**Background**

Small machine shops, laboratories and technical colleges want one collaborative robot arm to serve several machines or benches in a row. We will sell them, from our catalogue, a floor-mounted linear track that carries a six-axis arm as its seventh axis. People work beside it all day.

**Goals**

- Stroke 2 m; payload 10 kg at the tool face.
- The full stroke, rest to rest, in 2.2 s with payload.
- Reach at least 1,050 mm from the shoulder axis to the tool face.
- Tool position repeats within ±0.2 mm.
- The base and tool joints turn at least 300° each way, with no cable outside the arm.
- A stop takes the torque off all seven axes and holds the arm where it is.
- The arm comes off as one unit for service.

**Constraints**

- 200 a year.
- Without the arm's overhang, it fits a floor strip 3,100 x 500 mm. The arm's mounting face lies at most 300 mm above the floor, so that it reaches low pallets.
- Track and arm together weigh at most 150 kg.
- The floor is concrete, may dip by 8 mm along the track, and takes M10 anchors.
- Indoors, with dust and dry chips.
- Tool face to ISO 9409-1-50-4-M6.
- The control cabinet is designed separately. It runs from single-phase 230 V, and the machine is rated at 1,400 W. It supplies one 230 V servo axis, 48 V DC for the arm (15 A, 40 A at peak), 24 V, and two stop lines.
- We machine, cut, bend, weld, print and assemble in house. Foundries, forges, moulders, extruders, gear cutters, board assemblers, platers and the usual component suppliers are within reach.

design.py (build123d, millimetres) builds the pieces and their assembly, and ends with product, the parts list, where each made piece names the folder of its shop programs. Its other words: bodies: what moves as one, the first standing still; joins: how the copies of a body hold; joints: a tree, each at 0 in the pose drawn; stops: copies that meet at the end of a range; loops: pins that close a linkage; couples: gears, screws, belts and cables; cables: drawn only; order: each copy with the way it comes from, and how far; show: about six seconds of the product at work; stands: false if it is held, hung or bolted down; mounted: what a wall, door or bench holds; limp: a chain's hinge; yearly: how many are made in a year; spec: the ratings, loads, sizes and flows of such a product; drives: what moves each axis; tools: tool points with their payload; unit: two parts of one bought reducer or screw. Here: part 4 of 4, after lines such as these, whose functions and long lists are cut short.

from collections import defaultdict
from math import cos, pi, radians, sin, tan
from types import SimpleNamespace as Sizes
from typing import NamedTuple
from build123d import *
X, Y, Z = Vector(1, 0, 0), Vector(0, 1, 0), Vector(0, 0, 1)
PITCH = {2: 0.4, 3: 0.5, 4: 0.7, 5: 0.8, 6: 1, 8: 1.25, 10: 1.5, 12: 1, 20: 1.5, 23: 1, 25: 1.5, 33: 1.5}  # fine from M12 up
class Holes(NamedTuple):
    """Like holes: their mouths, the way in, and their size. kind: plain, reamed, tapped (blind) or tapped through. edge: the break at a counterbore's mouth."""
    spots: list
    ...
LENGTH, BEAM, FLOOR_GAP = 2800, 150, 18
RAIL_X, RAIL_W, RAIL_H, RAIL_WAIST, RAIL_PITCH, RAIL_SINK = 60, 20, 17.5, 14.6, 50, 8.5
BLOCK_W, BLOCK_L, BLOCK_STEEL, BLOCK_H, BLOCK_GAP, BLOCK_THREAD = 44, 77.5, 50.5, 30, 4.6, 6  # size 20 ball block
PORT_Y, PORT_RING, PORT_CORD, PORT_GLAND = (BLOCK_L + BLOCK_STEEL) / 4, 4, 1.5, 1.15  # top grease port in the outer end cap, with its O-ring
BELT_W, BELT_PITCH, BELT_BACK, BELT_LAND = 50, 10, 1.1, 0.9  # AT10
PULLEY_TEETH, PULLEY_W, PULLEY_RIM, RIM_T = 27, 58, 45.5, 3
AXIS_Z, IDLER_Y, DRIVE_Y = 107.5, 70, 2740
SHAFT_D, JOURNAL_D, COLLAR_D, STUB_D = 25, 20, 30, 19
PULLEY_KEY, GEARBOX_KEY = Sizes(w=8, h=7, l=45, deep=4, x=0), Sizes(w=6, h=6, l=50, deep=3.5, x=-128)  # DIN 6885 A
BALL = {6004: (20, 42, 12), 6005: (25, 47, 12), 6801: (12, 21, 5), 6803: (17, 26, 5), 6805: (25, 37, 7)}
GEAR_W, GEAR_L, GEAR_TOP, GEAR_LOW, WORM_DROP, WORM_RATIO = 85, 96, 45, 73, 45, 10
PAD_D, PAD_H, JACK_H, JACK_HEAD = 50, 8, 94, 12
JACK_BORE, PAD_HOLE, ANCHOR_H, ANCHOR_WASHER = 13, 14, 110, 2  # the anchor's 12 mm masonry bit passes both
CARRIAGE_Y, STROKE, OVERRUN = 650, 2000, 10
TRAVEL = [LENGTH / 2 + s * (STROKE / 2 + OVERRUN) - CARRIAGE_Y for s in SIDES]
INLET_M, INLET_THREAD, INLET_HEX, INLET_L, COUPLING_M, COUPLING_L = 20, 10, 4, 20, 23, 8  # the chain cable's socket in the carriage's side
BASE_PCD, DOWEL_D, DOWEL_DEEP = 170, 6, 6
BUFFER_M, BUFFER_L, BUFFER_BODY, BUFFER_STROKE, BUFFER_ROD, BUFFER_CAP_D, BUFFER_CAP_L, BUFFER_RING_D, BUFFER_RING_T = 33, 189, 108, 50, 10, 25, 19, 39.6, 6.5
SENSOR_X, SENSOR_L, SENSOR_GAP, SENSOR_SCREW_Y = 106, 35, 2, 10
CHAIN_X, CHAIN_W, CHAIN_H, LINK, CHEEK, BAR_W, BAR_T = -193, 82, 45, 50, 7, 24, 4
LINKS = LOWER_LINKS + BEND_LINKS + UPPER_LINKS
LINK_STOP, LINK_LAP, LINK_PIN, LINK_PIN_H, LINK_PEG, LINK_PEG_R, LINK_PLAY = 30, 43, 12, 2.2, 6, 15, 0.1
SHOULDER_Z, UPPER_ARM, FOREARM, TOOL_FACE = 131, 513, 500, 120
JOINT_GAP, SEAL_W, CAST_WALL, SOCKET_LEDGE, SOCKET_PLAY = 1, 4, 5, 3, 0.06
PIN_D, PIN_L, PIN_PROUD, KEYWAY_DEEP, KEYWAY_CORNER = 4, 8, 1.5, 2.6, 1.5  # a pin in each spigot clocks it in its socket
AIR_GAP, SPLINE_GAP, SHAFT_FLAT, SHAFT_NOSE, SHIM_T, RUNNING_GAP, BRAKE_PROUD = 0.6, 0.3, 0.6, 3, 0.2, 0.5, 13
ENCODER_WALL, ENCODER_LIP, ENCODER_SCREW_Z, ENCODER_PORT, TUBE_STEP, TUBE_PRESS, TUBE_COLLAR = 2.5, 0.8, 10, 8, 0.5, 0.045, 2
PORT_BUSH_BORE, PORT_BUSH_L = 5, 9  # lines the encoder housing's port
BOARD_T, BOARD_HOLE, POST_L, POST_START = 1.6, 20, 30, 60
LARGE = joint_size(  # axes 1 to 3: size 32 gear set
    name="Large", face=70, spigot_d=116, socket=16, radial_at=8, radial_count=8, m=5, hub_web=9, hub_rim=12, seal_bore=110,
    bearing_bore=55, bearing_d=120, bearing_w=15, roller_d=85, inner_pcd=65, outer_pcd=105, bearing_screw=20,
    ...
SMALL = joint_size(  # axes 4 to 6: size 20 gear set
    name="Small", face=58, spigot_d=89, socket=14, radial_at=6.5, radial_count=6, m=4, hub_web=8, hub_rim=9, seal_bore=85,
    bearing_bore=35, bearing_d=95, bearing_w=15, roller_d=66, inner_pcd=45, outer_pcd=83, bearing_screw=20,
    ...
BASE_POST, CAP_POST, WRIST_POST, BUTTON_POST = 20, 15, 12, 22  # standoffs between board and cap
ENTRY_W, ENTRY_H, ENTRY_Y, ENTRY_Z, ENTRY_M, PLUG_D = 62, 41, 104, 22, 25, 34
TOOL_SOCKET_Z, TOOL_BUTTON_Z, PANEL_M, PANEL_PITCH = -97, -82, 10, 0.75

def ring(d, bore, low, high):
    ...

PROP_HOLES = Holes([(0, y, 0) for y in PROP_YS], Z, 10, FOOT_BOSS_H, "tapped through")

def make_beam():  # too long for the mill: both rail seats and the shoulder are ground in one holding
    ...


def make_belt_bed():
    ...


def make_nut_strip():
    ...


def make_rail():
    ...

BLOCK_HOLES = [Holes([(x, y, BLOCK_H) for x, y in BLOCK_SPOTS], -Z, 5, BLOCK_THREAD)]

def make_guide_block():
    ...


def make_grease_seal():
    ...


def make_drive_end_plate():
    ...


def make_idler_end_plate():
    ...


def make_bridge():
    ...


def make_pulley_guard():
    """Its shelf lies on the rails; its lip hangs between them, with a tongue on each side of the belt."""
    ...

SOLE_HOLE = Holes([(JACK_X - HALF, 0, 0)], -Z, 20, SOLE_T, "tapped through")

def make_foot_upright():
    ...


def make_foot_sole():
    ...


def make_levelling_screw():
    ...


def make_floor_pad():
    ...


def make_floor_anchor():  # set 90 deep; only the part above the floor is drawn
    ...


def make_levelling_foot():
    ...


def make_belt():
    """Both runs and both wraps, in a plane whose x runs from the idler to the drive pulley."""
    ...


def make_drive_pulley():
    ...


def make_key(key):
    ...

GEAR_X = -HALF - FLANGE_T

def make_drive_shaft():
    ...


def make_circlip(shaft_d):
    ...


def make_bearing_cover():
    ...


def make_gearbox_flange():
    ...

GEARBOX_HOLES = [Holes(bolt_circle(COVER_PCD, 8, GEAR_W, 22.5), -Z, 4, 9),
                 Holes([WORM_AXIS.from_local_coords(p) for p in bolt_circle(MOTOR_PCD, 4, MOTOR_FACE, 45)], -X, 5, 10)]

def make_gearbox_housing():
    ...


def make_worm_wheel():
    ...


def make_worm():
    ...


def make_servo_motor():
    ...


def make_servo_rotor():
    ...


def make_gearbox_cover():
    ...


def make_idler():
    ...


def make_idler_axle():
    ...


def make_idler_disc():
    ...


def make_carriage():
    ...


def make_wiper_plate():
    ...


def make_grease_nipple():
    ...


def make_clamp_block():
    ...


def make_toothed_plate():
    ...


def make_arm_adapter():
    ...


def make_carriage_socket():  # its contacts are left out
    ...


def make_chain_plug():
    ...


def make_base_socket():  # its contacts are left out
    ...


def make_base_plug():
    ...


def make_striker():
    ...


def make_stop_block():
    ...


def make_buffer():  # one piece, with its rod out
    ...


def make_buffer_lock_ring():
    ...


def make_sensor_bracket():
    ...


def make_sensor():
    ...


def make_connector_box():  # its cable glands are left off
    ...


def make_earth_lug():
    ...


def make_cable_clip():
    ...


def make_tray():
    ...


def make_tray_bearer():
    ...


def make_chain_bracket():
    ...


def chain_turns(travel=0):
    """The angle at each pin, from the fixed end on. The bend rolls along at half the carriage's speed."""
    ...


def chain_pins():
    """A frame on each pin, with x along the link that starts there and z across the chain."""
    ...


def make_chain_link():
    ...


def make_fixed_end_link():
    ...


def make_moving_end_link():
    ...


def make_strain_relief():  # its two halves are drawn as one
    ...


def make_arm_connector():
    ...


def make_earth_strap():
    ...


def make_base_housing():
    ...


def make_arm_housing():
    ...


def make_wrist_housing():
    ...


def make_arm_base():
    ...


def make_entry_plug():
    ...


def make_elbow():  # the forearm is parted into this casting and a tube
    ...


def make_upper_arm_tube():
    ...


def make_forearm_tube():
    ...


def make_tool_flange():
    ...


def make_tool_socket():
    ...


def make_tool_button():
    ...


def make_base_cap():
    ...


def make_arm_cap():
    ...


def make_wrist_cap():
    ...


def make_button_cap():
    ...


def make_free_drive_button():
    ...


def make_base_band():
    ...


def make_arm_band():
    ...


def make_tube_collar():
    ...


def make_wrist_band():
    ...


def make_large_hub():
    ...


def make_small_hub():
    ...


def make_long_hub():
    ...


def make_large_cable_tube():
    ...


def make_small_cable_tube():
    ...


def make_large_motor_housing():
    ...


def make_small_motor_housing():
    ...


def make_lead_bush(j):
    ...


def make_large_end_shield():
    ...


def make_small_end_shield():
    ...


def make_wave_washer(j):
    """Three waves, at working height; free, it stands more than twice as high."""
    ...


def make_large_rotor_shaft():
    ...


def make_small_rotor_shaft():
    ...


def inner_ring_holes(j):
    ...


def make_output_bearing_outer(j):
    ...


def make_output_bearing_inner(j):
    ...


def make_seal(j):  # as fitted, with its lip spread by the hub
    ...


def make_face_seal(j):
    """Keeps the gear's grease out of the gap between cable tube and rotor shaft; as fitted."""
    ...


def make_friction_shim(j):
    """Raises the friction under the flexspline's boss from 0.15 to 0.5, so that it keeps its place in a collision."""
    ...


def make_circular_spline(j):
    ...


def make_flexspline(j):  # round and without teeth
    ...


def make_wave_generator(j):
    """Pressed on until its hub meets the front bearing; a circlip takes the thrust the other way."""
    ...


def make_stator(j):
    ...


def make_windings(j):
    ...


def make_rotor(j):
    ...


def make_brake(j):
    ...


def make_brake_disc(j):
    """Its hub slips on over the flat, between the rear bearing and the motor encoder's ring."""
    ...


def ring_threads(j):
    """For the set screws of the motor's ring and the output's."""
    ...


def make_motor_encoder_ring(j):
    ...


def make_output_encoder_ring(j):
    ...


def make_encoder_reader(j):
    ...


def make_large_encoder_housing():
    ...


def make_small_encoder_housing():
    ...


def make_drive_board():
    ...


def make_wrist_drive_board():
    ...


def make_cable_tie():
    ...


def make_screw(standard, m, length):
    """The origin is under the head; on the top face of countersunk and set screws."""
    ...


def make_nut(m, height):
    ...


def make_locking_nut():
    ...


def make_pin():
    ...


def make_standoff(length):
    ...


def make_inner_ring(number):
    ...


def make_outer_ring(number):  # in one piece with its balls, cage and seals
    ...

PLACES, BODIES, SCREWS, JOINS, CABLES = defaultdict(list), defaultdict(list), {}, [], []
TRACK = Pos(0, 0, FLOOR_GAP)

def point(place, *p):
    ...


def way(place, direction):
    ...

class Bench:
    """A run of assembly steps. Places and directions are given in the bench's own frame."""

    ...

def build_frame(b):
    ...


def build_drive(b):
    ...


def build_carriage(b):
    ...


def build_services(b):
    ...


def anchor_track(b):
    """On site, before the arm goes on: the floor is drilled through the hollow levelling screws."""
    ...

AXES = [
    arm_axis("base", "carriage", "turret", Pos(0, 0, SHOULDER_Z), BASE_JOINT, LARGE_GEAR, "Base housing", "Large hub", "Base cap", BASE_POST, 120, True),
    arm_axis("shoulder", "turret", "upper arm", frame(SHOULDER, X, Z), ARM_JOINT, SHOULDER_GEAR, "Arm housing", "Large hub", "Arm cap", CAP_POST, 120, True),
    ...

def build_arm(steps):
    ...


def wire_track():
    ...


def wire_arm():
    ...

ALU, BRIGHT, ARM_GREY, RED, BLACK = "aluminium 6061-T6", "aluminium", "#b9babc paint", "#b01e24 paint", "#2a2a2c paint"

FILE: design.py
MADE = {
    "Beam": ("aluminium 6063-T6", BRIGHT), "Belt bed": ("aluminium 6063-T6", BRIGHT), "Nut strip": ("mild steel S235", "zinc steel"),
    **dict.fromkeys(("Drive end plate", "Idler end plate", "Bridge", "Gearbox flange", "Bearing cover", "Idler", "Idler disc", "Clamp block", "Toothed plate", "Stop block", "Tray bearer", "Arm adapter",
                     "Large motor housing", "Small motor housing", "Large end shield", "Small end shield", "Large cable tube", "Small cable tube",
                     "Large encoder housing", "Small encoder housing"), (ALU, BRIGHT)),
    **dict.fromkeys(("Foot upright", "Foot sole", "Floor pad", "Striker"), ("mild steel S235", "zinc steel")),
    **dict.fromkeys(("Drive shaft", "Idler axle", "Large rotor shaft", "Small rotor shaft"), ("steel C45", "steel")),
    **dict.fromkeys(("Large hub", "Small hub", "Long hub"), ("aluminium 7075-T6", BRIGHT)),
    **dict.fromkeys(("Arm base", "Base housing", "Arm housing", "Wrist housing", "Elbow"), ("aluminium A356", ARM_GREY)),
    **dict.fromkeys(("Upper arm tube", "Forearm tube", "Tool flange"), (ALU, ARM_GREY)),
    **dict.fromkeys(("Base cap", "Arm cap", "Wrist cap", "Button cap"), ("PC-ABS V0", "#b9babc plastic")),
    **dict.fromkeys(("Base band", "Arm band", "Tube collar"), ("PA12", ARM_GREY)),
    "Long hub": ("aluminium 7075-T6", ARM_GREY), "Wrist band": ("silicone", "#b9babc plastic"), "Drive board": ("FR4", "green"), "Wrist drive board": ("FR4", "green"),
    "Carriage": (ALU, RED), "Gearbox cover": (ALU, RED), "Wiper plate": ("aluminium 5052-H32", RED), "Pulley guard": ("aluminium 5052-H32", BRIGHT),
    "Tray": ("steel DC01", BLACK), "Chain bracket": ("mild steel S235", BLACK), "Sensor bracket": ("mild steel S235", "zinc steel")}


def unit(name, material, finish, grams, **more):
    return {"bought": name, "material": material, "finish": finish, "grams": grams, **more}


def female(*table):
    return [{"male": False, "d": h.d, "pitch": h.pitch, "from": list(Vector(p)), "to": list(Vector(p) + h.along * h.depth)} for h in table for p in h.spots]


def male(m, start, end, fine=0):
    return [{"male": True, "d": m, "pitch": fine or PITCH[m], "from": [0, 0, start], "to": [0, 0, end]}]


def joint_units(j, gear, motor, brake, grams):
    """The wave generator is ordered with a rigid hub and a wide bore; shims and the narrow shaft seals are ordered to size."""
    bearing = f"bolted crossed roller bearing {j.bearing_bore} x {j.bearing_d} x {j.bearing_w}"
    encoder = f"dual absolute magnetic encoder, two rings and reader, 18 bit, bores {j.shaft_d} and {j.journal_d}, 3.3 V"
    parts = {"output bearing outer ring": (bearing, "bearing steel", "ground steel"), "output bearing inner ring": (bearing, "bearing steel", "ground steel"),
             "circular spline": (gear, "cast iron", "grey steel"), "flexspline": (gear, "alloy steel", "bright steel"), "wave generator": (gear, "bearing steel", "bright steel"),
             "stator": (motor, "laminated silicon steel", "steel"), "windings": (motor, "copper, potted", "copper"), "rotor": (motor, "steel ring with neodymium magnets", "nickel"),
             "brake": (brake, "steel", "blackened steel"), "brake disc": (brake, "steel", "steel"),
             "encoder reader": (encoder, "glass-epoxy board in PBT", "black plastic"), "motor encoder ring": (encoder, "steel", "blackened steel"), "output encoder ring": (encoder, "steel", "blackened steel"),
             "seal": (f"shaft seal {j.seal_bore} x {j.bearing_d} x {SEAL_W}, NBR", "rubber NBR", "black rubber"),
             "face seal": (f"V-ring for a {j.tube_d} mm shaft, NBR", "rubber NBR", "black rubber"),
             "friction shim": (f"diamond-coated friction shim {j.boss_bore} x {j.boss_d} x {SHIM_T}", "spring steel", "nickel"),
             "wave washer": (f"wave spring washer for a {j.ball_d} mm bearing, {j.wave.d} x {j.wave.bore} x {j.wave.t}, {j.wave.newtons} N", "spring steel", "blackened spring steel")}
    units = {f"{j.name} {part}": unit(*words, g) for (part, words), g in zip(parts.items(), grams)}
    units[f"{j.name} output bearing inner ring"]["threads"] = female(inner_ring_holes(j)._replace(depth=j.bearing_w - 0.5))
    for role, h in zip(("motor", "output"), ring_threads(j)):
        units[f"{j.name} {role} encoder ring"]["threads"] = female(h)
    return units


MORE = {**dict.fromkeys(("Base band", "Arm band", "Tube collar", "Wrist band"), {"flexible": True}), "Foot sole": {"threads": female(SOLE_HOLE)}, "Beam": {"threads": female(PROP_HOLES)}}
GUIDE = "profile rail 20, 2780 long, holes at 50, with two standard carriages, 17.8 kN"
GEARBOX = "low-backlash worm gearbox, 45 centres, 10 to 1, hollow shaft 19, clamp hub, 90 N m"
SERVO = "brushless servo motor 80, 230 V 750 W, 2.4 N m, 3000 rpm rated and 5000 at most, with absolute encoder and 24 V brake"
ARM_CONTACTS = "two power contacts 48 V 40 A and twelve signal contacts"
BOUGHT = {
    "Rail": unit(GUIDE, "bearing steel", "ground steel", 6140),
    "Guide block": unit(GUIDE, "bearing steel", "ground steel", 300, threads=female(*BLOCK_HOLES)),
    "Belt": unit("timing belt AT10, 50 wide, polyurethane with steel cords, 5610 long", "rubber", "black rubber", 1630, flexible=True),
    "Drive pulley": unit("timing pulley AT10, 27 teeth, 50 mm belt, bore 25, keyway", "aluminium", BRIGHT, 750),
    "Gearbox housing": unit(GEARBOX, "aluminium", BRIGHT, 2200, threads=female(*GEARBOX_HOLES)),
    "Worm wheel": unit(GEARBOX, "bronze on steel", "bronze", 900),
    "Worm": unit(GEARBOX, "alloy steel", "ground steel", 450),
    "Servo motor": unit(SERVO, "aluminium, steel and copper", BLACK, 2700),

    "Servo rotor": unit(SERVO, "steel", "steel", 1000),
    "Pulley key": unit("parallel key DIN6885 A 8 x 7 x 45, steel C45", "steel C45", "steel", 19),
    "Gearbox key": unit("parallel key DIN6885 A 6 x 6 x 50, steel C45", "steel C45", "steel", 14),
    "Circlip": unit("shaft circlip DIN 471 25 x 1.2, groove 23.9 x 1.3", "spring steel", "blackened spring steel", 1.8, flexible=True),
    "Small circlip": unit("shaft circlip DIN 471 17 x 1, groove 16.2 x 1.1", "spring steel", "blackened spring steel", 0.9, flexible=True),
    "Shaft washer": unit("large washer 6.4 x 28 x 2", "zinc steel", "zinc steel", 9),
    "Grease nipple": unit("cone grease nipple M6, straight, 10 high", "zinc steel", "zinc steel", 3.1, threads=male(6, -5.5, 0)),
    "Levelling screw": unit("hollow levelling screw M20 x 1.5 x 76, bore 13", "zinc steel", "zinc steel", 169, threads=male(20, PAD_H - 2, JACK_H - JACK_HEAD)),
    "Floor anchor": unit("bonded anchor rod M10, standing 110 above the floor", "zinc steel", "zinc steel", 62, threads=male(10, 0, ANCHOR_H)),
    "Levelling foot": unit("levelling foot, fixed base M10 x 30, base 40, 150 kg", "zinc steel", "black plastic", 35, threads=male(10, 9, 39)),
    "Buffer": unit(f"hydraulic shock absorber M33 x 1.5, stroke {BUFFER_STROKE}, 330 J, with polyurethane cap", "steel", "blackened steel", 640, threads=male(BUFFER_M, -BUFFER_L, BUFFER_BODY - BUFFER_L)),
    "Buffer lock ring": unit("slotted lock ring M33 x 1.5", "steel", "blackened steel", 18, threads=female(Holes([(0, 0, 0)], Z, BUFFER_M, BUFFER_RING_T))),
    "Sensor": unit("inductive proximity switch M12 x 35, 24 V PNP, range 4", "brass", "nickel", 20, threads=male(12, -SENSOR_L, 0)),
    "Connector box": unit("connector box 75 x 64 x 45 with M23 power inlet 230 V 15 A, M17 feedback and M12 sensor sockets, earth stud", "aluminium", "dark grey paint", 420),
    "Cable clip": unit("nylon P-clip 10", "PA6", "black plastic", 1.5),
    "Earth strap": unit("earth strap 10 mm2, tinned braid with serrated M6 eyes", "copper", "tin", 10),
    "Earth lug": unit("serrated ring terminal M6 for a 4 mm2 earth wire", "copper", "tin", 2),
    "Carriage socket": unit(f"screw-in M23 hybrid socket, body thread M20 x 1.5, {ARM_CONTACTS}", "zinc", "nickel", 55,
                            threads=male(INLET_M, -INLET_THREAD, 0) + male(COUPLING_M, INLET_L - COUPLING_L, INLET_L)),
    "Chain plug": unit(f"angled M23 hybrid plug with coupling nut and gland, {ARM_CONTACTS}", "zinc", "black plastic", 130, threads=female(Holes([(0, 0, INLET_L - COUPLING_L)], Z, COUPLING_M, COUPLING_L))),
    "Base socket": unit(f"mixed D-sub socket 17W2, {ARM_CONTACTS}", "PBT in a steel shell", "nickel", 14),
    "Base plug": unit(f"mixed D-sub plug 17W2 in a hood with cable clamp, {ARM_CONTACTS}", "PBT", "black plastic", 26),
    **{j.bush: unit(f"nylon insulating bush {j.bush_d - 1} x {j.bush_d} x 2.8", "PA6", "white plastic", 0.02) for j in (LARGE, SMALL)},
    "Encoder bush": unit(f"split nylon grommet bush {PORT_BUSH_BORE} x {ENCODER_PORT} x {PORT_BUSH_L}", "PA6", "white plastic", 0.3),
    "Cable tie": unit("cable tie 2.5 x 100, nylon, 80 N", "PA6", "white plastic", 0.15, flexible=True),
    **{piece: unit("energy chain 82 x 45, pitch 50, radius 100, 34 links and two end links", "PA6-GF30", "#2a2a2c plastic", grams) for piece, grams in (("Chain link", 55), ("Fixed end link", 40), ("Moving end link", 40))},
    "Arm connector": unit(f"M23 hybrid socket on a foot, {ARM_CONTACTS}", "zinc", "black plastic", 70),
    "Strain relief": unit("split strain relief block for a 12 mm cable", "PA6", "black plastic", 15),
    "Entry plug": unit("blanking plug M25 x 1.5", "PA6", "#b9babc plastic", 10, threads=male(ENTRY_M, -8, 0)),
    "Tool socket": unit("screw-in M8 socket, 6 pins, body thread M10 x 0.75, 30 V, 2 A", "brass", "nickel", 6, threads=male(PANEL_M, -9, 0, PANEL_PITCH)),
    "Tool button": unit("sealed push button M10 x 0.75, 24 V", "stainless steel", "nickel", 4, threads=male(PANEL_M, -9, 0, PANEL_PITCH)),
    "Free-drive button": unit("snap-in push button, hole 22.3, head 34, 24 V", "PC", "#b9babc plastic", 12),
    **joint_units(LARGE, "strain wave reducer, cup component set 32, 100 to 1, 137 N m, bore 25", "frameless torque motor 85 x 23, bore 51, 2.4 N m, 48 V, 15 A, to 3200 rpm",
                  "hollow spring-applied brake 4 N m, 48 V, 66 x 15", (631, 369, 445, 178, 267, 291, 170, 191, 270, 55, 10, 13, 14, 6, 0.6, 2.2, 1)),
    **{f"Shoulder {part}": unit("strain wave reducer, high-torque cup component set 32, 160 to 1, 281 N m on average, bore 25", *words)
       for part, *words in (("circular spline", "cast iron", "grey steel", 445), ("flexspline", "alloy steel", "bright steel", 178), ("wave generator", "bearing steel", "bright steel", 267))},
    **joint_units(SMALL, "strain wave reducer, cup component set 20, 100 to 1, 40 N m, bore 17", "frameless torque motor 50 x 14, bore 26, 0.42 N m, 48 V, 4.4 A, 3800 rpm",
                  "hollow spring-applied brake 0.8 N m, 48 V, 48 x 14", (360, 260, 130, 56, 84, 69, 43, 49, 130, 28, 6, 7, 7, 5, 0.4, 0.8, 0.4)),
    **{f"Standoff {n}": unit(f"male-female hexagon standoff M3 x {n} + 6, tapped 8 deep, brass", "brass", "brass", 0.22 * n, threads=male(3, -6, 0) + female(Holes([(0, 0, n)], -Z, 3, 8)))
       for n in (WRIST_POST, CAP_POST, BASE_POST, BUTTON_POST, POST_L)},
    **{f"Bearing {number} {part} ring": {"bought": f"BEARING {number}"} for number in BALL for part in ("inner", "outer")},
    "Lock nut M20": {"bought": "ISO4035 M20x1.5"}, "Lock nut M10": {"bought": "ISO4035 M10"}, "Nut M10": {"bought": "ISO4032 M10"}, "Locking nut": {"bought": "ISO7040 M5"},
    "Sensor nut": {"bought": "ISO4035 M12x1"}, "Washer M6": {"bought": "ISO7089 M6"}, "Washer M10": {"bought": "ISO7089 M10"},
    "Dowel": {"bought": "ISO2338 6x22"}, "Clocking pin": {"bought": f"ISO2338 {PIN_D}x{PIN_L}"}, "Grease seal": {"bought": f"ORING {PORT_RING}x{PORT_CORD}"}}


def run(start, end):
    step = 2 * LINK if end > start else -2 * LINK
    return [{"move": {"track": travel, **{f"link {k}": drawn - now for k, (drawn, now) in enumerate(zip(chain_turns(), chain_turns(travel)), 1)}}, "seconds": abs(step) / 1000, "steady": True}
            for travel in range(start + step, end + step, step)]


def copies(piece, shape=None):
    shape = make_screw(*SCREWS[piece]) if shape is None else shape
    return [place * shape for place in PLACES[piece]]


track = Bench(TRACK, "frame")
for stage in (build_frame, build_drive, build_carriage, build_services, anchor_track):
    stage(track)
build_arm(track.steps)
wire_track()
wire_arm()

if __name__ == "__main__":
    assembly = Compound(children=[
        *copies("Beam", make_beam()),  # Beam
        *copies("Nut strip", make_nut_strip()),  # Nut strip
        *copies("Belt bed", make_belt_bed()),  # Belt bed
        *copies("Foot sole", make_foot_sole()),  # Foot sole
        *copies("Foot upright", make_foot_upright()),  # Foot upright
        *copies("Levelling screw", make_levelling_screw()),  # Levelling screw
        *copies("Lock nut M20", make_nut(20, 10)),  # Lock nut M20
        *copies("Levelling foot", make_levelling_foot()),  # Levelling foot
        *copies("Lock nut M10", make_nut(10, 5)),  # Lock nut M10
        *copies("Rail", make_rail()),  # Rail
        *copies("Guide block", make_guide_block()),  # Guide block
        *copies("Drive pulley", make_drive_pulley()),  # Drive pulley
        *copies("Drive shaft", make_drive_shaft()),  # Drive shaft
        *copies("Pulley key", make_key(PULLEY_KEY)),  # Pulley key
        *copies("Circlip", make_circlip(SHAFT_D)),  # Circlip
        *copies("Small circlip", make_circlip(SMALL.shaft_d)),  # Small circlip
        *copies("Bearing 6004 inner ring", make_inner_ring(6004)),  # Bearing 6004 inner ring
        *copies("Bearing 6004 outer ring", make_outer_ring(6004)),  # Bearing 6004 outer ring
        *copies("Gearbox flange", make_gearbox_flange()),  # Gearbox flange
        *copies("Bearing cover", make_bearing_cover()),  # Bearing cover
        *copies("Idler", make_idler()),  # Idler
        *copies("Bearing 6005 inner ring", make_inner_ring(6005)),  # Bearing 6005 inner ring
        *copies("Bearing 6005 outer ring", make_outer_ring(6005)),  # Bearing 6005 outer ring
        *copies("Idler axle", make_idler_axle()),  # Idler axle
        *copies("Toothed plate", make_toothed_plate()),  # Toothed plate
        *copies("Belt", make_belt()),  # Belt
        *copies("Idler disc", make_idler_disc()),  # Idler disc
        *copies("Gearbox key", make_key(GEARBOX_KEY)),  # Gearbox key
        *copies("Gearbox housing", make_gearbox_housing()),  # Gearbox housing
        *copies("Worm wheel", make_worm_wheel()),  # Worm wheel
        *copies("Worm", make_worm()),  # Worm
        *copies("Servo motor", make_servo_motor()),  # Servo motor
        *copies("Servo rotor", make_servo_rotor()),  # Servo rotor
        *copies("Shaft washer", ring(28, 6.4, 0, 2)),  # Shaft washer
        *copies("Gearbox cover", make_gearbox_cover()),  # Gearbox cover
        *copies("Clamp block", make_clamp_block()),  # Clamp block
        *copies("Grease seal", make_grease_seal()),  # Grease seal
        *copies("Carriage", make_carriage()),  # Carriage
        *copies("Grease nipple", make_grease_nipple()),  # Grease nipple
        *copies("Wiper plate", make_wiper_plate()),  # Wiper plate
        *copies("Idler end plate", make_idler_end_plate()),  # Idler end plate
        *copies("Bridge", make_bridge()),  # Bridge
        *copies("Pulley guard", make_pulley_guard()),  # Pulley guard
        *copies("Drive end plate", make_drive_end_plate()),  # Drive end plate
        *copies("Arm adapter", make_arm_adapter()),  # Arm adapter
        *copies("Dowel", ring(DOWEL_D, 0, 0, 22)),  # Dowel
        *copies("Carriage socket", make_carriage_socket()),  # Carriage socket
        *copies("Chain plug", make_chain_plug()),  # Chain plug
        *copies("Base socket", make_base_socket()),  # Base socket
        *copies("Base plug", make_base_plug()),  # Base plug
        *copies("Striker", make_striker()),  # Striker
        *copies("Stop block", make_stop_block()),  # Stop block
        *copies("Buffer", make_buffer()),  # Buffer
        *copies("Buffer lock ring", make_buffer_lock_ring()),  # Buffer lock ring
        *copies("Sensor bracket", make_sensor_bracket()),  # Sensor bracket
        *copies("Sensor", make_sensor()),  # Sensor
        *copies("Sensor nut", make_nut(12, 6)),  # Sensor nut
        *copies("Connector box", make_connector_box()),  # Connector box
        *copies("Earth lug", make_earth_lug()),  # Earth lug
        *copies("Cable clip", make_cable_clip()),  # Cable clip
        *copies("Tray bearer", make_tray_bearer()),  # Tray bearer
        *copies("Tray", make_tray()),  # Tray
        *copies("Earth strap", make_earth_strap()),  # Earth strap
        *copies("Washer M6", ring(12, 6.4, 0, 1.6)),  # Washer M6
        *copies("Chain bracket", make_chain_bracket()),  # Chain bracket
        *copies("Fixed end link", make_fixed_end_link()),  # Fixed end link
        *copies("Chain link", make_chain_link()),  # Chain link
        *copies("Moving end link", make_moving_end_link()),  # Moving end link
        *copies("Arm connector", make_arm_connector()),  # Arm connector
        *copies("Locking nut", make_locking_nut()),  # Locking nut
        *copies("Strain relief", make_strain_relief()),  # Strain relief
        *copies("Floor pad", make_floor_pad()),  # Floor pad
        *copies("Floor anchor", make_floor_anchor()),  # Floor anchor
        *copies("Washer M10", ring(20, 10.5, 0, ANCHOR_WASHER)),  # Washer M10
        *copies("Nut M10", make_nut(10, 8.4)),  # Nut M10
        *copies("Arm base", make_arm_base()),  # Arm base
        *copies("Entry plug", make_entry_plug()),  # Entry plug
        *copies("Base housing", make_base_housing()),  # Base housing
        *copies("Large output bearing outer ring", make_output_bearing_outer(LARGE)),  # Large output bearing outer ring
        *copies("Large output bearing inner ring", make_output_bearing_inner(LARGE)),  # Large output bearing inner ring
        *copies("Large seal", make_seal(LARGE)),  # Large seal
        *copies("Large hub", make_large_hub()),  # Large hub
        *copies("Large cable tube", make_large_cable_tube()),  # Large cable tube
        *copies("Clocking pin", make_pin()),  # Clocking pin
        *copies("Large friction shim", make_friction_shim(LARGE)),  # Large friction shim
        *copies("Large flexspline", make_flexspline(LARGE)),  # Large flexspline
        *copies("Large face seal", make_face_seal(LARGE)),  # Large face seal
        *copies("Large circular spline", make_circular_spline(LARGE)),  # Large circular spline
        *copies("Large motor housing", make_large_motor_housing()),  # Large motor housing
        *copies("Large lead bush", make_lead_bush(LARGE)),  # Large lead bush
        *copies("Lead bush", make_lead_bush(SMALL)),  # Lead bush
        *copies("Bearing 6805 inner ring", make_inner_ring(6805)),  # Bearing 6805 inner ring
        *copies("Bearing 6805 outer ring", make_outer_ring(6805)),  # Bearing 6805 outer ring
        *copies("Large stator", make_stator(LARGE)),  # Large stator
        *copies("Large windings", make_windings(LARGE)),  # Large windings
        *copies("Large rotor shaft", make_large_rotor_shaft()),  # Large rotor shaft
        *copies("Large rotor", make_rotor(LARGE)),  # Large rotor
        *copies("Large wave generator", make_wave_generator(LARGE)),  # Large wave generator
        *copies("Shoulder flexspline", make_flexspline(LARGE)),  # Shoulder flexspline
        *copies("Shoulder circular spline", make_circular_spline(LARGE)),  # Shoulder circular spline
        *copies("Shoulder wave generator", make_wave_generator(LARGE)),  # Shoulder wave generator
        *copies("Large wave washer", make_wave_washer(LARGE)),  # Large wave washer
        *copies("Large end shield", make_large_end_shield()),  # Large end shield
        *copies("Large brake", make_brake(LARGE)),  # Large brake
        *copies("Large brake disc", make_brake_disc(LARGE)),  # Large brake disc
        *copies("Large motor encoder ring", make_motor_encoder_ring(LARGE)),  # Large motor encoder ring
        *copies("Large output encoder ring", make_output_encoder_ring(LARGE)),  # Large output encoder ring
        *copies("Large encoder reader", make_encoder_reader(LARGE)),  # Large encoder reader
        *copies("Encoder bush", ring(ENCODER_PORT, PORT_BUSH_BORE, 0, PORT_BUSH_L)),  # Encoder bush
        *copies("Large encoder housing", make_large_encoder_housing()),  # Large encoder housing
        *copies("Standoff 30", make_standoff(30)),  # Standoff 30
        *copies("Drive board", make_drive_board()),  # Drive board
        *copies("Standoff 20", make_standoff(20)),  # Standoff 20
        *copies("Arm housing", make_arm_housing()),  # Arm housing
        *copies("Standoff 15", make_standoff(15)),  # Standoff 15
        *copies("Upper arm tube", make_upper_arm_tube()),  # Upper arm tube
        *copies("Elbow", make_elbow()),  # Elbow
        *copies("Forearm tube", make_forearm_tube()),  # Forearm tube
        *copies("Wrist housing", make_wrist_housing()),  # Wrist housing
        *copies("Small output bearing outer ring", make_output_bearing_outer(SMALL)),  # Small output bearing outer ring
        *copies("Small output bearing inner ring", make_output_bearing_inner(SMALL)),  # Small output bearing inner ring
        *copies("Small seal", make_seal(SMALL)),  # Small seal
        *copies("Long hub", make_long_hub()),  # Long hub
        *copies("Small cable tube", make_small_cable_tube()),  # Small cable tube
        *copies("Small friction shim", make_friction_shim(SMALL)),  # Small friction shim
        *copies("Small flexspline", make_flexspline(SMALL)),  # Small flexspline
        *copies("Small face seal", make_face_seal(SMALL)),  # Small face seal
        *copies("Small circular spline", make_circular_spline(SMALL)),  # Small circular spline
        *copies("Small motor housing", make_small_motor_housing()),  # Small motor housing
        *copies("Bearing 6803 inner ring", make_inner_ring(6803)),  # Bearing 6803 inner ring
        *copies("Bearing 6803 outer ring", make_outer_ring(6803)),  # Bearing 6803 outer ring
        *copies("Small stator", make_stator(SMALL)),  # Small stator
        *copies("Small windings", make_windings(SMALL)),  # Small windings
        *copies("Small rotor shaft", make_small_rotor_shaft()),  # Small rotor shaft
        *copies("Small rotor", make_rotor(SMALL)),  # Small rotor
        *copies("Small wave generator", make_wave_generator(SMALL)),  # Small wave generator
        *copies("Small wave washer", make_wave_washer(SMALL)),  # Small wave washer
        *copies("Small end shield", make_small_end_shield()),  # Small end shield
        *copies("Small brake", make_brake(SMALL)),  # Small brake
        *copies("Small brake disc", make_brake_disc(SMALL)),  # Small brake disc
        *copies("Small motor encoder ring", make_motor_encoder_ring(SMALL)),  # Small motor encoder ring
        *copies("Small output encoder ring", make_output_encoder_ring(SMALL)),  # Small output encoder ring
        *copies("Small encoder reader", make_encoder_reader(SMALL)),  # Small encoder reader
        *copies("Small encoder housing", make_small_encoder_housing()),  # Small encoder housing
        *copies("Bearing 6801 inner ring", make_inner_ring(6801)),  # Bearing 6801 inner ring
        *copies("Bearing 6801 outer ring", make_outer_ring(6801)),  # Bearing 6801 outer ring
        *copies("Wrist drive board", make_wrist_drive_board()),  # Wrist drive board
        *copies("Cable tie", make_cable_tie()),  # Cable tie
        *copies("Standoff 12", make_standoff(12)),  # Standoff 12
        *copies("Small hub", make_small_hub()),  # Small hub
        *copies("Standoff 22", make_standoff(22)),  # Standoff 22
        *copies("Tool flange", make_tool_flange()),  # Tool flange
        *copies("Tool socket", make_tool_socket()),  # Tool socket
        *copies("Tool button", make_tool_button()),  # Tool button
        *copies("Wrist band", make_wrist_band()),  # Wrist band
        *copies("Base cap", make_base_cap()),  # Base cap
        *copies("Base band", make_base_band()),  # Base band
        *copies("Arm cap", make_arm_cap()),  # Arm cap
        *copies("Arm band", make_arm_band()),  # Arm band
        *copies("Tube collar", make_tube_collar()),  # Tube collar
        *copies("Wrist cap", make_wrist_cap()),  # Wrist cap
        *copies("Button cap", make_button_cap()),  # Button cap
        *copies("Free-drive button", make_free_drive_button()),  # Free-drive button
        *copies("Countersunk screw M3x12"),  # Countersunk screw M3x12
        *copies("Countersunk screw M4x12"),  # Countersunk screw M4x12
        *copies("Countersunk screw M5x16"),  # Countersunk screw M5x16
        *copies("Countersunk screw M5x20"),  # Countersunk screw M5x20
        *copies("Hex bolt M6x16"),  # Hex bolt M6x16
        *copies("Hex bolt M8x20"),  # Hex bolt M8x20
        *copies("Hex bolt M8x30"),  # Hex bolt M8x30
        *copies("Set screw M3x8"),  # Set screw M3x8
        *copies("Set screw M2x3"),  # Set screw M2x3
        *copies("Cap screw M3x10"),  # Cap screw M3x10
        *copies("Cap screw M3x20"),  # Cap screw M3x20
        *copies("Cap screw M3x30"),  # Cap screw M3x30
        *copies("Cap screw M3x35"),  # Cap screw M3x35
        *copies("Cap screw M3x55"),  # Cap screw M3x55
        *copies("Cap screw M4x16"),  # Cap screw M4x16
        *copies("Cap screw M4x20"),  # Cap screw M4x20
        *copies("Cap screw M4x25"),  # Cap screw M4x25
        *copies("Cap screw M5x12"),  # Cap screw M5x12
        *copies("Cap screw M5x16"),  # Cap screw M5x16
        *copies("Cap screw M5x20"),  # Cap screw M5x20
        *copies("Cap screw M5x30"),  # Cap screw M5x30
        *copies("Cap screw M5x90"),  # Cap screw M5x90
        *copies("Cap screw M6x12"),  # Cap screw M6x12
        *copies("Cap screw M6x16"),  # Cap screw M6x16
        *copies("Cap screw M6x70"),  # Cap screw M6x70
        *copies("Cap screw M6x90"),  # Cap screw M6x90
        *copies("Cap screw M8x20"),  # Cap screw M8x20
        *copies("Cap screw M8x25"),  # Cap screw M8x25
        *copies("Button screw M3x5"),  # Button screw M3x5
        *copies("Button screw M4x10"),  # Button screw M4x10
        *copies("Button screw M5x12"),  # Button screw M5x12
        *copies("Button screw M5x20"),  # Button screw M5x20
        *copies("Button screw M6x16"),  # Button screw M6x16
        *copies("Button screw M6x20"),  # Button screw M6x20
    ])

PULLEY_AT, IDLER_AT = point(TRACK, 0, DRIVE_Y, AXIS_Z), point(TRACK, 0, IDLER_Y, AXIS_Z)
REACH_OUT = {"shoulder": -28, "elbow": 8, "wrist 1": 36}
REST = {"shoulder": 0, "elbow": 0, "wrist 1": 0}
product = {
    "name": "Cobot seventh-axis linear track with six-axis arm",
    "yearly": 200,
    "pieces": {**{piece: {"folder": piece.lower().replace(" ", "_"), "material": material, "finish": finish, **MORE.get(piece, {})} for piece, (material, finish) in MADE.items()},
               **BOUGHT, **{piece: {"bought": f"{standard} M{m}x{length}", "finish": "zinc steel"} for piece, (standard, m, length) in SCREWS.items()}},
    "bodies": dict(BODIES),
    "joins": JOINS,
    "joints": [
        {"name": "track", "type": "slide", "on": "frame", "moves": "carriage", "at": point(TRACK, RAIL_X, CARRIAGE_Y, BEAM + BLOCK_H), "axis": [0, 1, 0], "range": TRAVEL},
        {"name": "pulley", "type": "hinge", "on": "frame", "moves": "pulley", "at": PULLEY_AT, "axis": [1, 0, 0]},
        {"name": "idler", "type": "hinge", "on": "frame", "moves": "idler", "at": IDLER_AT, "axis": [1, 0, 0]},
        {"name": "servo rotor", "type": "hinge", "on": "frame", "moves": "servo rotor", "at": point(TRACK, GEAR_X - GEAR_W / 2, DRIVE_Y, AXIS_Z - WORM_DROP), "axis": [0, 1, 0]},
        *[{"name": a.name, "type": "hinge", "on": a.on, "moves": a.moves, "at": point(a.at, 0, 0, a.h.j.z_web), "axis": way(a.at, Z), "range": a.limits} for a in AXES],
        *[{"name": f"{a.name} rotor", "type": "hinge", "on": a.case, "moves": f"{a.name} rotor", "at": point(a.at, 0, 0, a.h.j.z_stack), "axis": way(a.at, Z)} for a in AXES],
        *[{"name": f"link {k + 1}", "type": "hinge", "on": f"link {k}" if k else "frame", "moves": f"link {k + 1}", "at": point(TRACK * pin, 0, 0, 0), "axis": [1, 0, 0],
           "range": [turn - LINK_STOP, turn], "limp": True} for k, (pin, turn) in enumerate(zip(chain_pins(), chain_turns()))]],
    "stops": [{"joint": "track", "at": end, "between": ["Striker-1", f"Buffer-{k}"]} for k, end in enumerate(TRAVEL, 1)],
    "couples": [
        {"follows": "pulley", "drive": "track", "ratio": -360 / (PULLEY_TEETH * BELT_PITCH), "between": ["Drive pulley-1", "Toothed plate-1"], "belt": "Belt-1"},
        {"follows": "idler", "drive": "pulley", "between": ["Idler-1", "Drive pulley-1"], "belt": "Belt-1"},
        {"follows": "servo rotor", "drive": "pulley", "ratio": WORM_RATIO, "between": ["Worm-1", "Worm wheel-1"], "unit": True},
        *[{"follows": f"{a.name} rotor", "drive": a.name, "ratio": a.gear.ratio if a.case == a.moves else -a.gear.ratio, "between": [a.cam, a.cup], "unit": True} for a in AXES]],
    "loops": [{"between": [f"link {LINKS}", "carriage"], "at": point(TRACK * chain_pins()[-1], 0, 0, 0), "axis": [1, 0, 0]}],
    # Track: 2.4 N m x 10 x 0.85 on a 43 mm radius gives 470 N; 3 m/s2 asks 240 N. At 1.5 m/s the motor runs at 3330 rpm, and the drive's cap of 450 W leaves 255 N.
    "drives": [{"joint": "track", "by": ["Servo motor-1", "Servo rotor-1"], "rated": 470, "peak": 1400, "speed": 1500, "brake": True},
               *[{"joint": a.name, "by": [a.stator, a.rotor], "rated": a.gear.rated, "peak": a.gear.peak, "speed": a.speed, "brake": True} for a in AXES]],
    "tools": [{"on": "Tool flange-1", "at": point(AXES[-1].at, 0, 0, -TOOL_FACE), "payload_kg": 10}],
    # Supply rails, all from the cabinet, which is left out and fuses each of them.
    #   230 V servo drive, capped at 450 W, 5 A, 15 A peak, with earth and the 24 V 0.5 A brake pair: M23 socket of the connector box, 9 mm cable to the track motor.
    #   Earth: 4 mm2 from the box's stud to a lug on the beam, and a strap from there to the tray; the arm carries 48 V at most.
    #   5 V 0.2 A feedback: M17 socket, 7 mm cable to the track motor's encoder.
    #   24 V 0.1 A: M12 socket, one 4 mm cable each to the near limit, home and far limit sensors.
    #   48 V, 15 A, limited to 40 A at peak: arm connector in the chain's fixed end, 12 mm hybrid cable, plugs at the carriage and under the base, then from board to board on
    #     two cores, 4 mm2 with XT60 plugs to the elbow and 1.5 mm2 with XT30 plugs (9 A) beyond. A 54 V chopper with a 4 ohm resistor in the cabinet, on the arm's side of the
    #     contactor, takes up to 730 W of braking.
    #   A 4.5 mm signal cable of twelve cores runs beside them: CAN, two stop lines, the tool's 24 V on two pairs, RS-485 and two tool signals. The tool cable's plug ends the CAN bus.
    #   Stop lines, 48 V 5 mA each, from the two contacts of the safety relay, which also takes the torque off the servo drive and closes its brake. On every board either line
    #     alone cuts the gate drivers' supply and opens the brake coil's circuit, without the controller and whatever the bus holds.
    #   24 V 1.5 A for the tool: it only passes through the boards, as do RS-485 and the tool signals, to the tool socket.
    #   Each board feeds its own motor (large: 15 A, 30 A peak, three 1.5 mm2 leads, MR60 plug; small: 4.4 A, 12 A peak, 0.75 mm2, MR30), brake (48 V 0.25 A, two 1.2 mm leads)
    #     and dual encoder (two twisted 1.5 mm triples: 3.3 V, clock and data; 0 V and both selects). The fifth also reads the free-drive button, the sixth the tool button. The harness gets its plugs after threading.
    "cables": CABLES,
    "order": track.steps,
    "show": [
        {"move": {"base": -75, **REACH_OUT, "wrist 3": 60}, "seconds": 1.2},
        {"move": {**REST, "wrist 2": 40}, "seconds": 0.8},
        *run(0, 1400),
        {"move": {"base": 80, "wrist 2": 0, "wrist 3": -90}, "seconds": 1.4},
        {"move": REACH_OUT, "seconds": 0.8},
        {"move": {"base": 0, **REST, "wrist 3": 0}, "seconds": 1},
        *run(1400, 0)],
    "stands": False,
    "mounted": [f"{piece}-{k}" for piece in ("Floor anchor", "Floor pad") for k in range(1, 5)],  # the three feet under the beam only stand on the floor
    "spec": {"grams": 129000, "volts": 230, "watts": 1400},
}
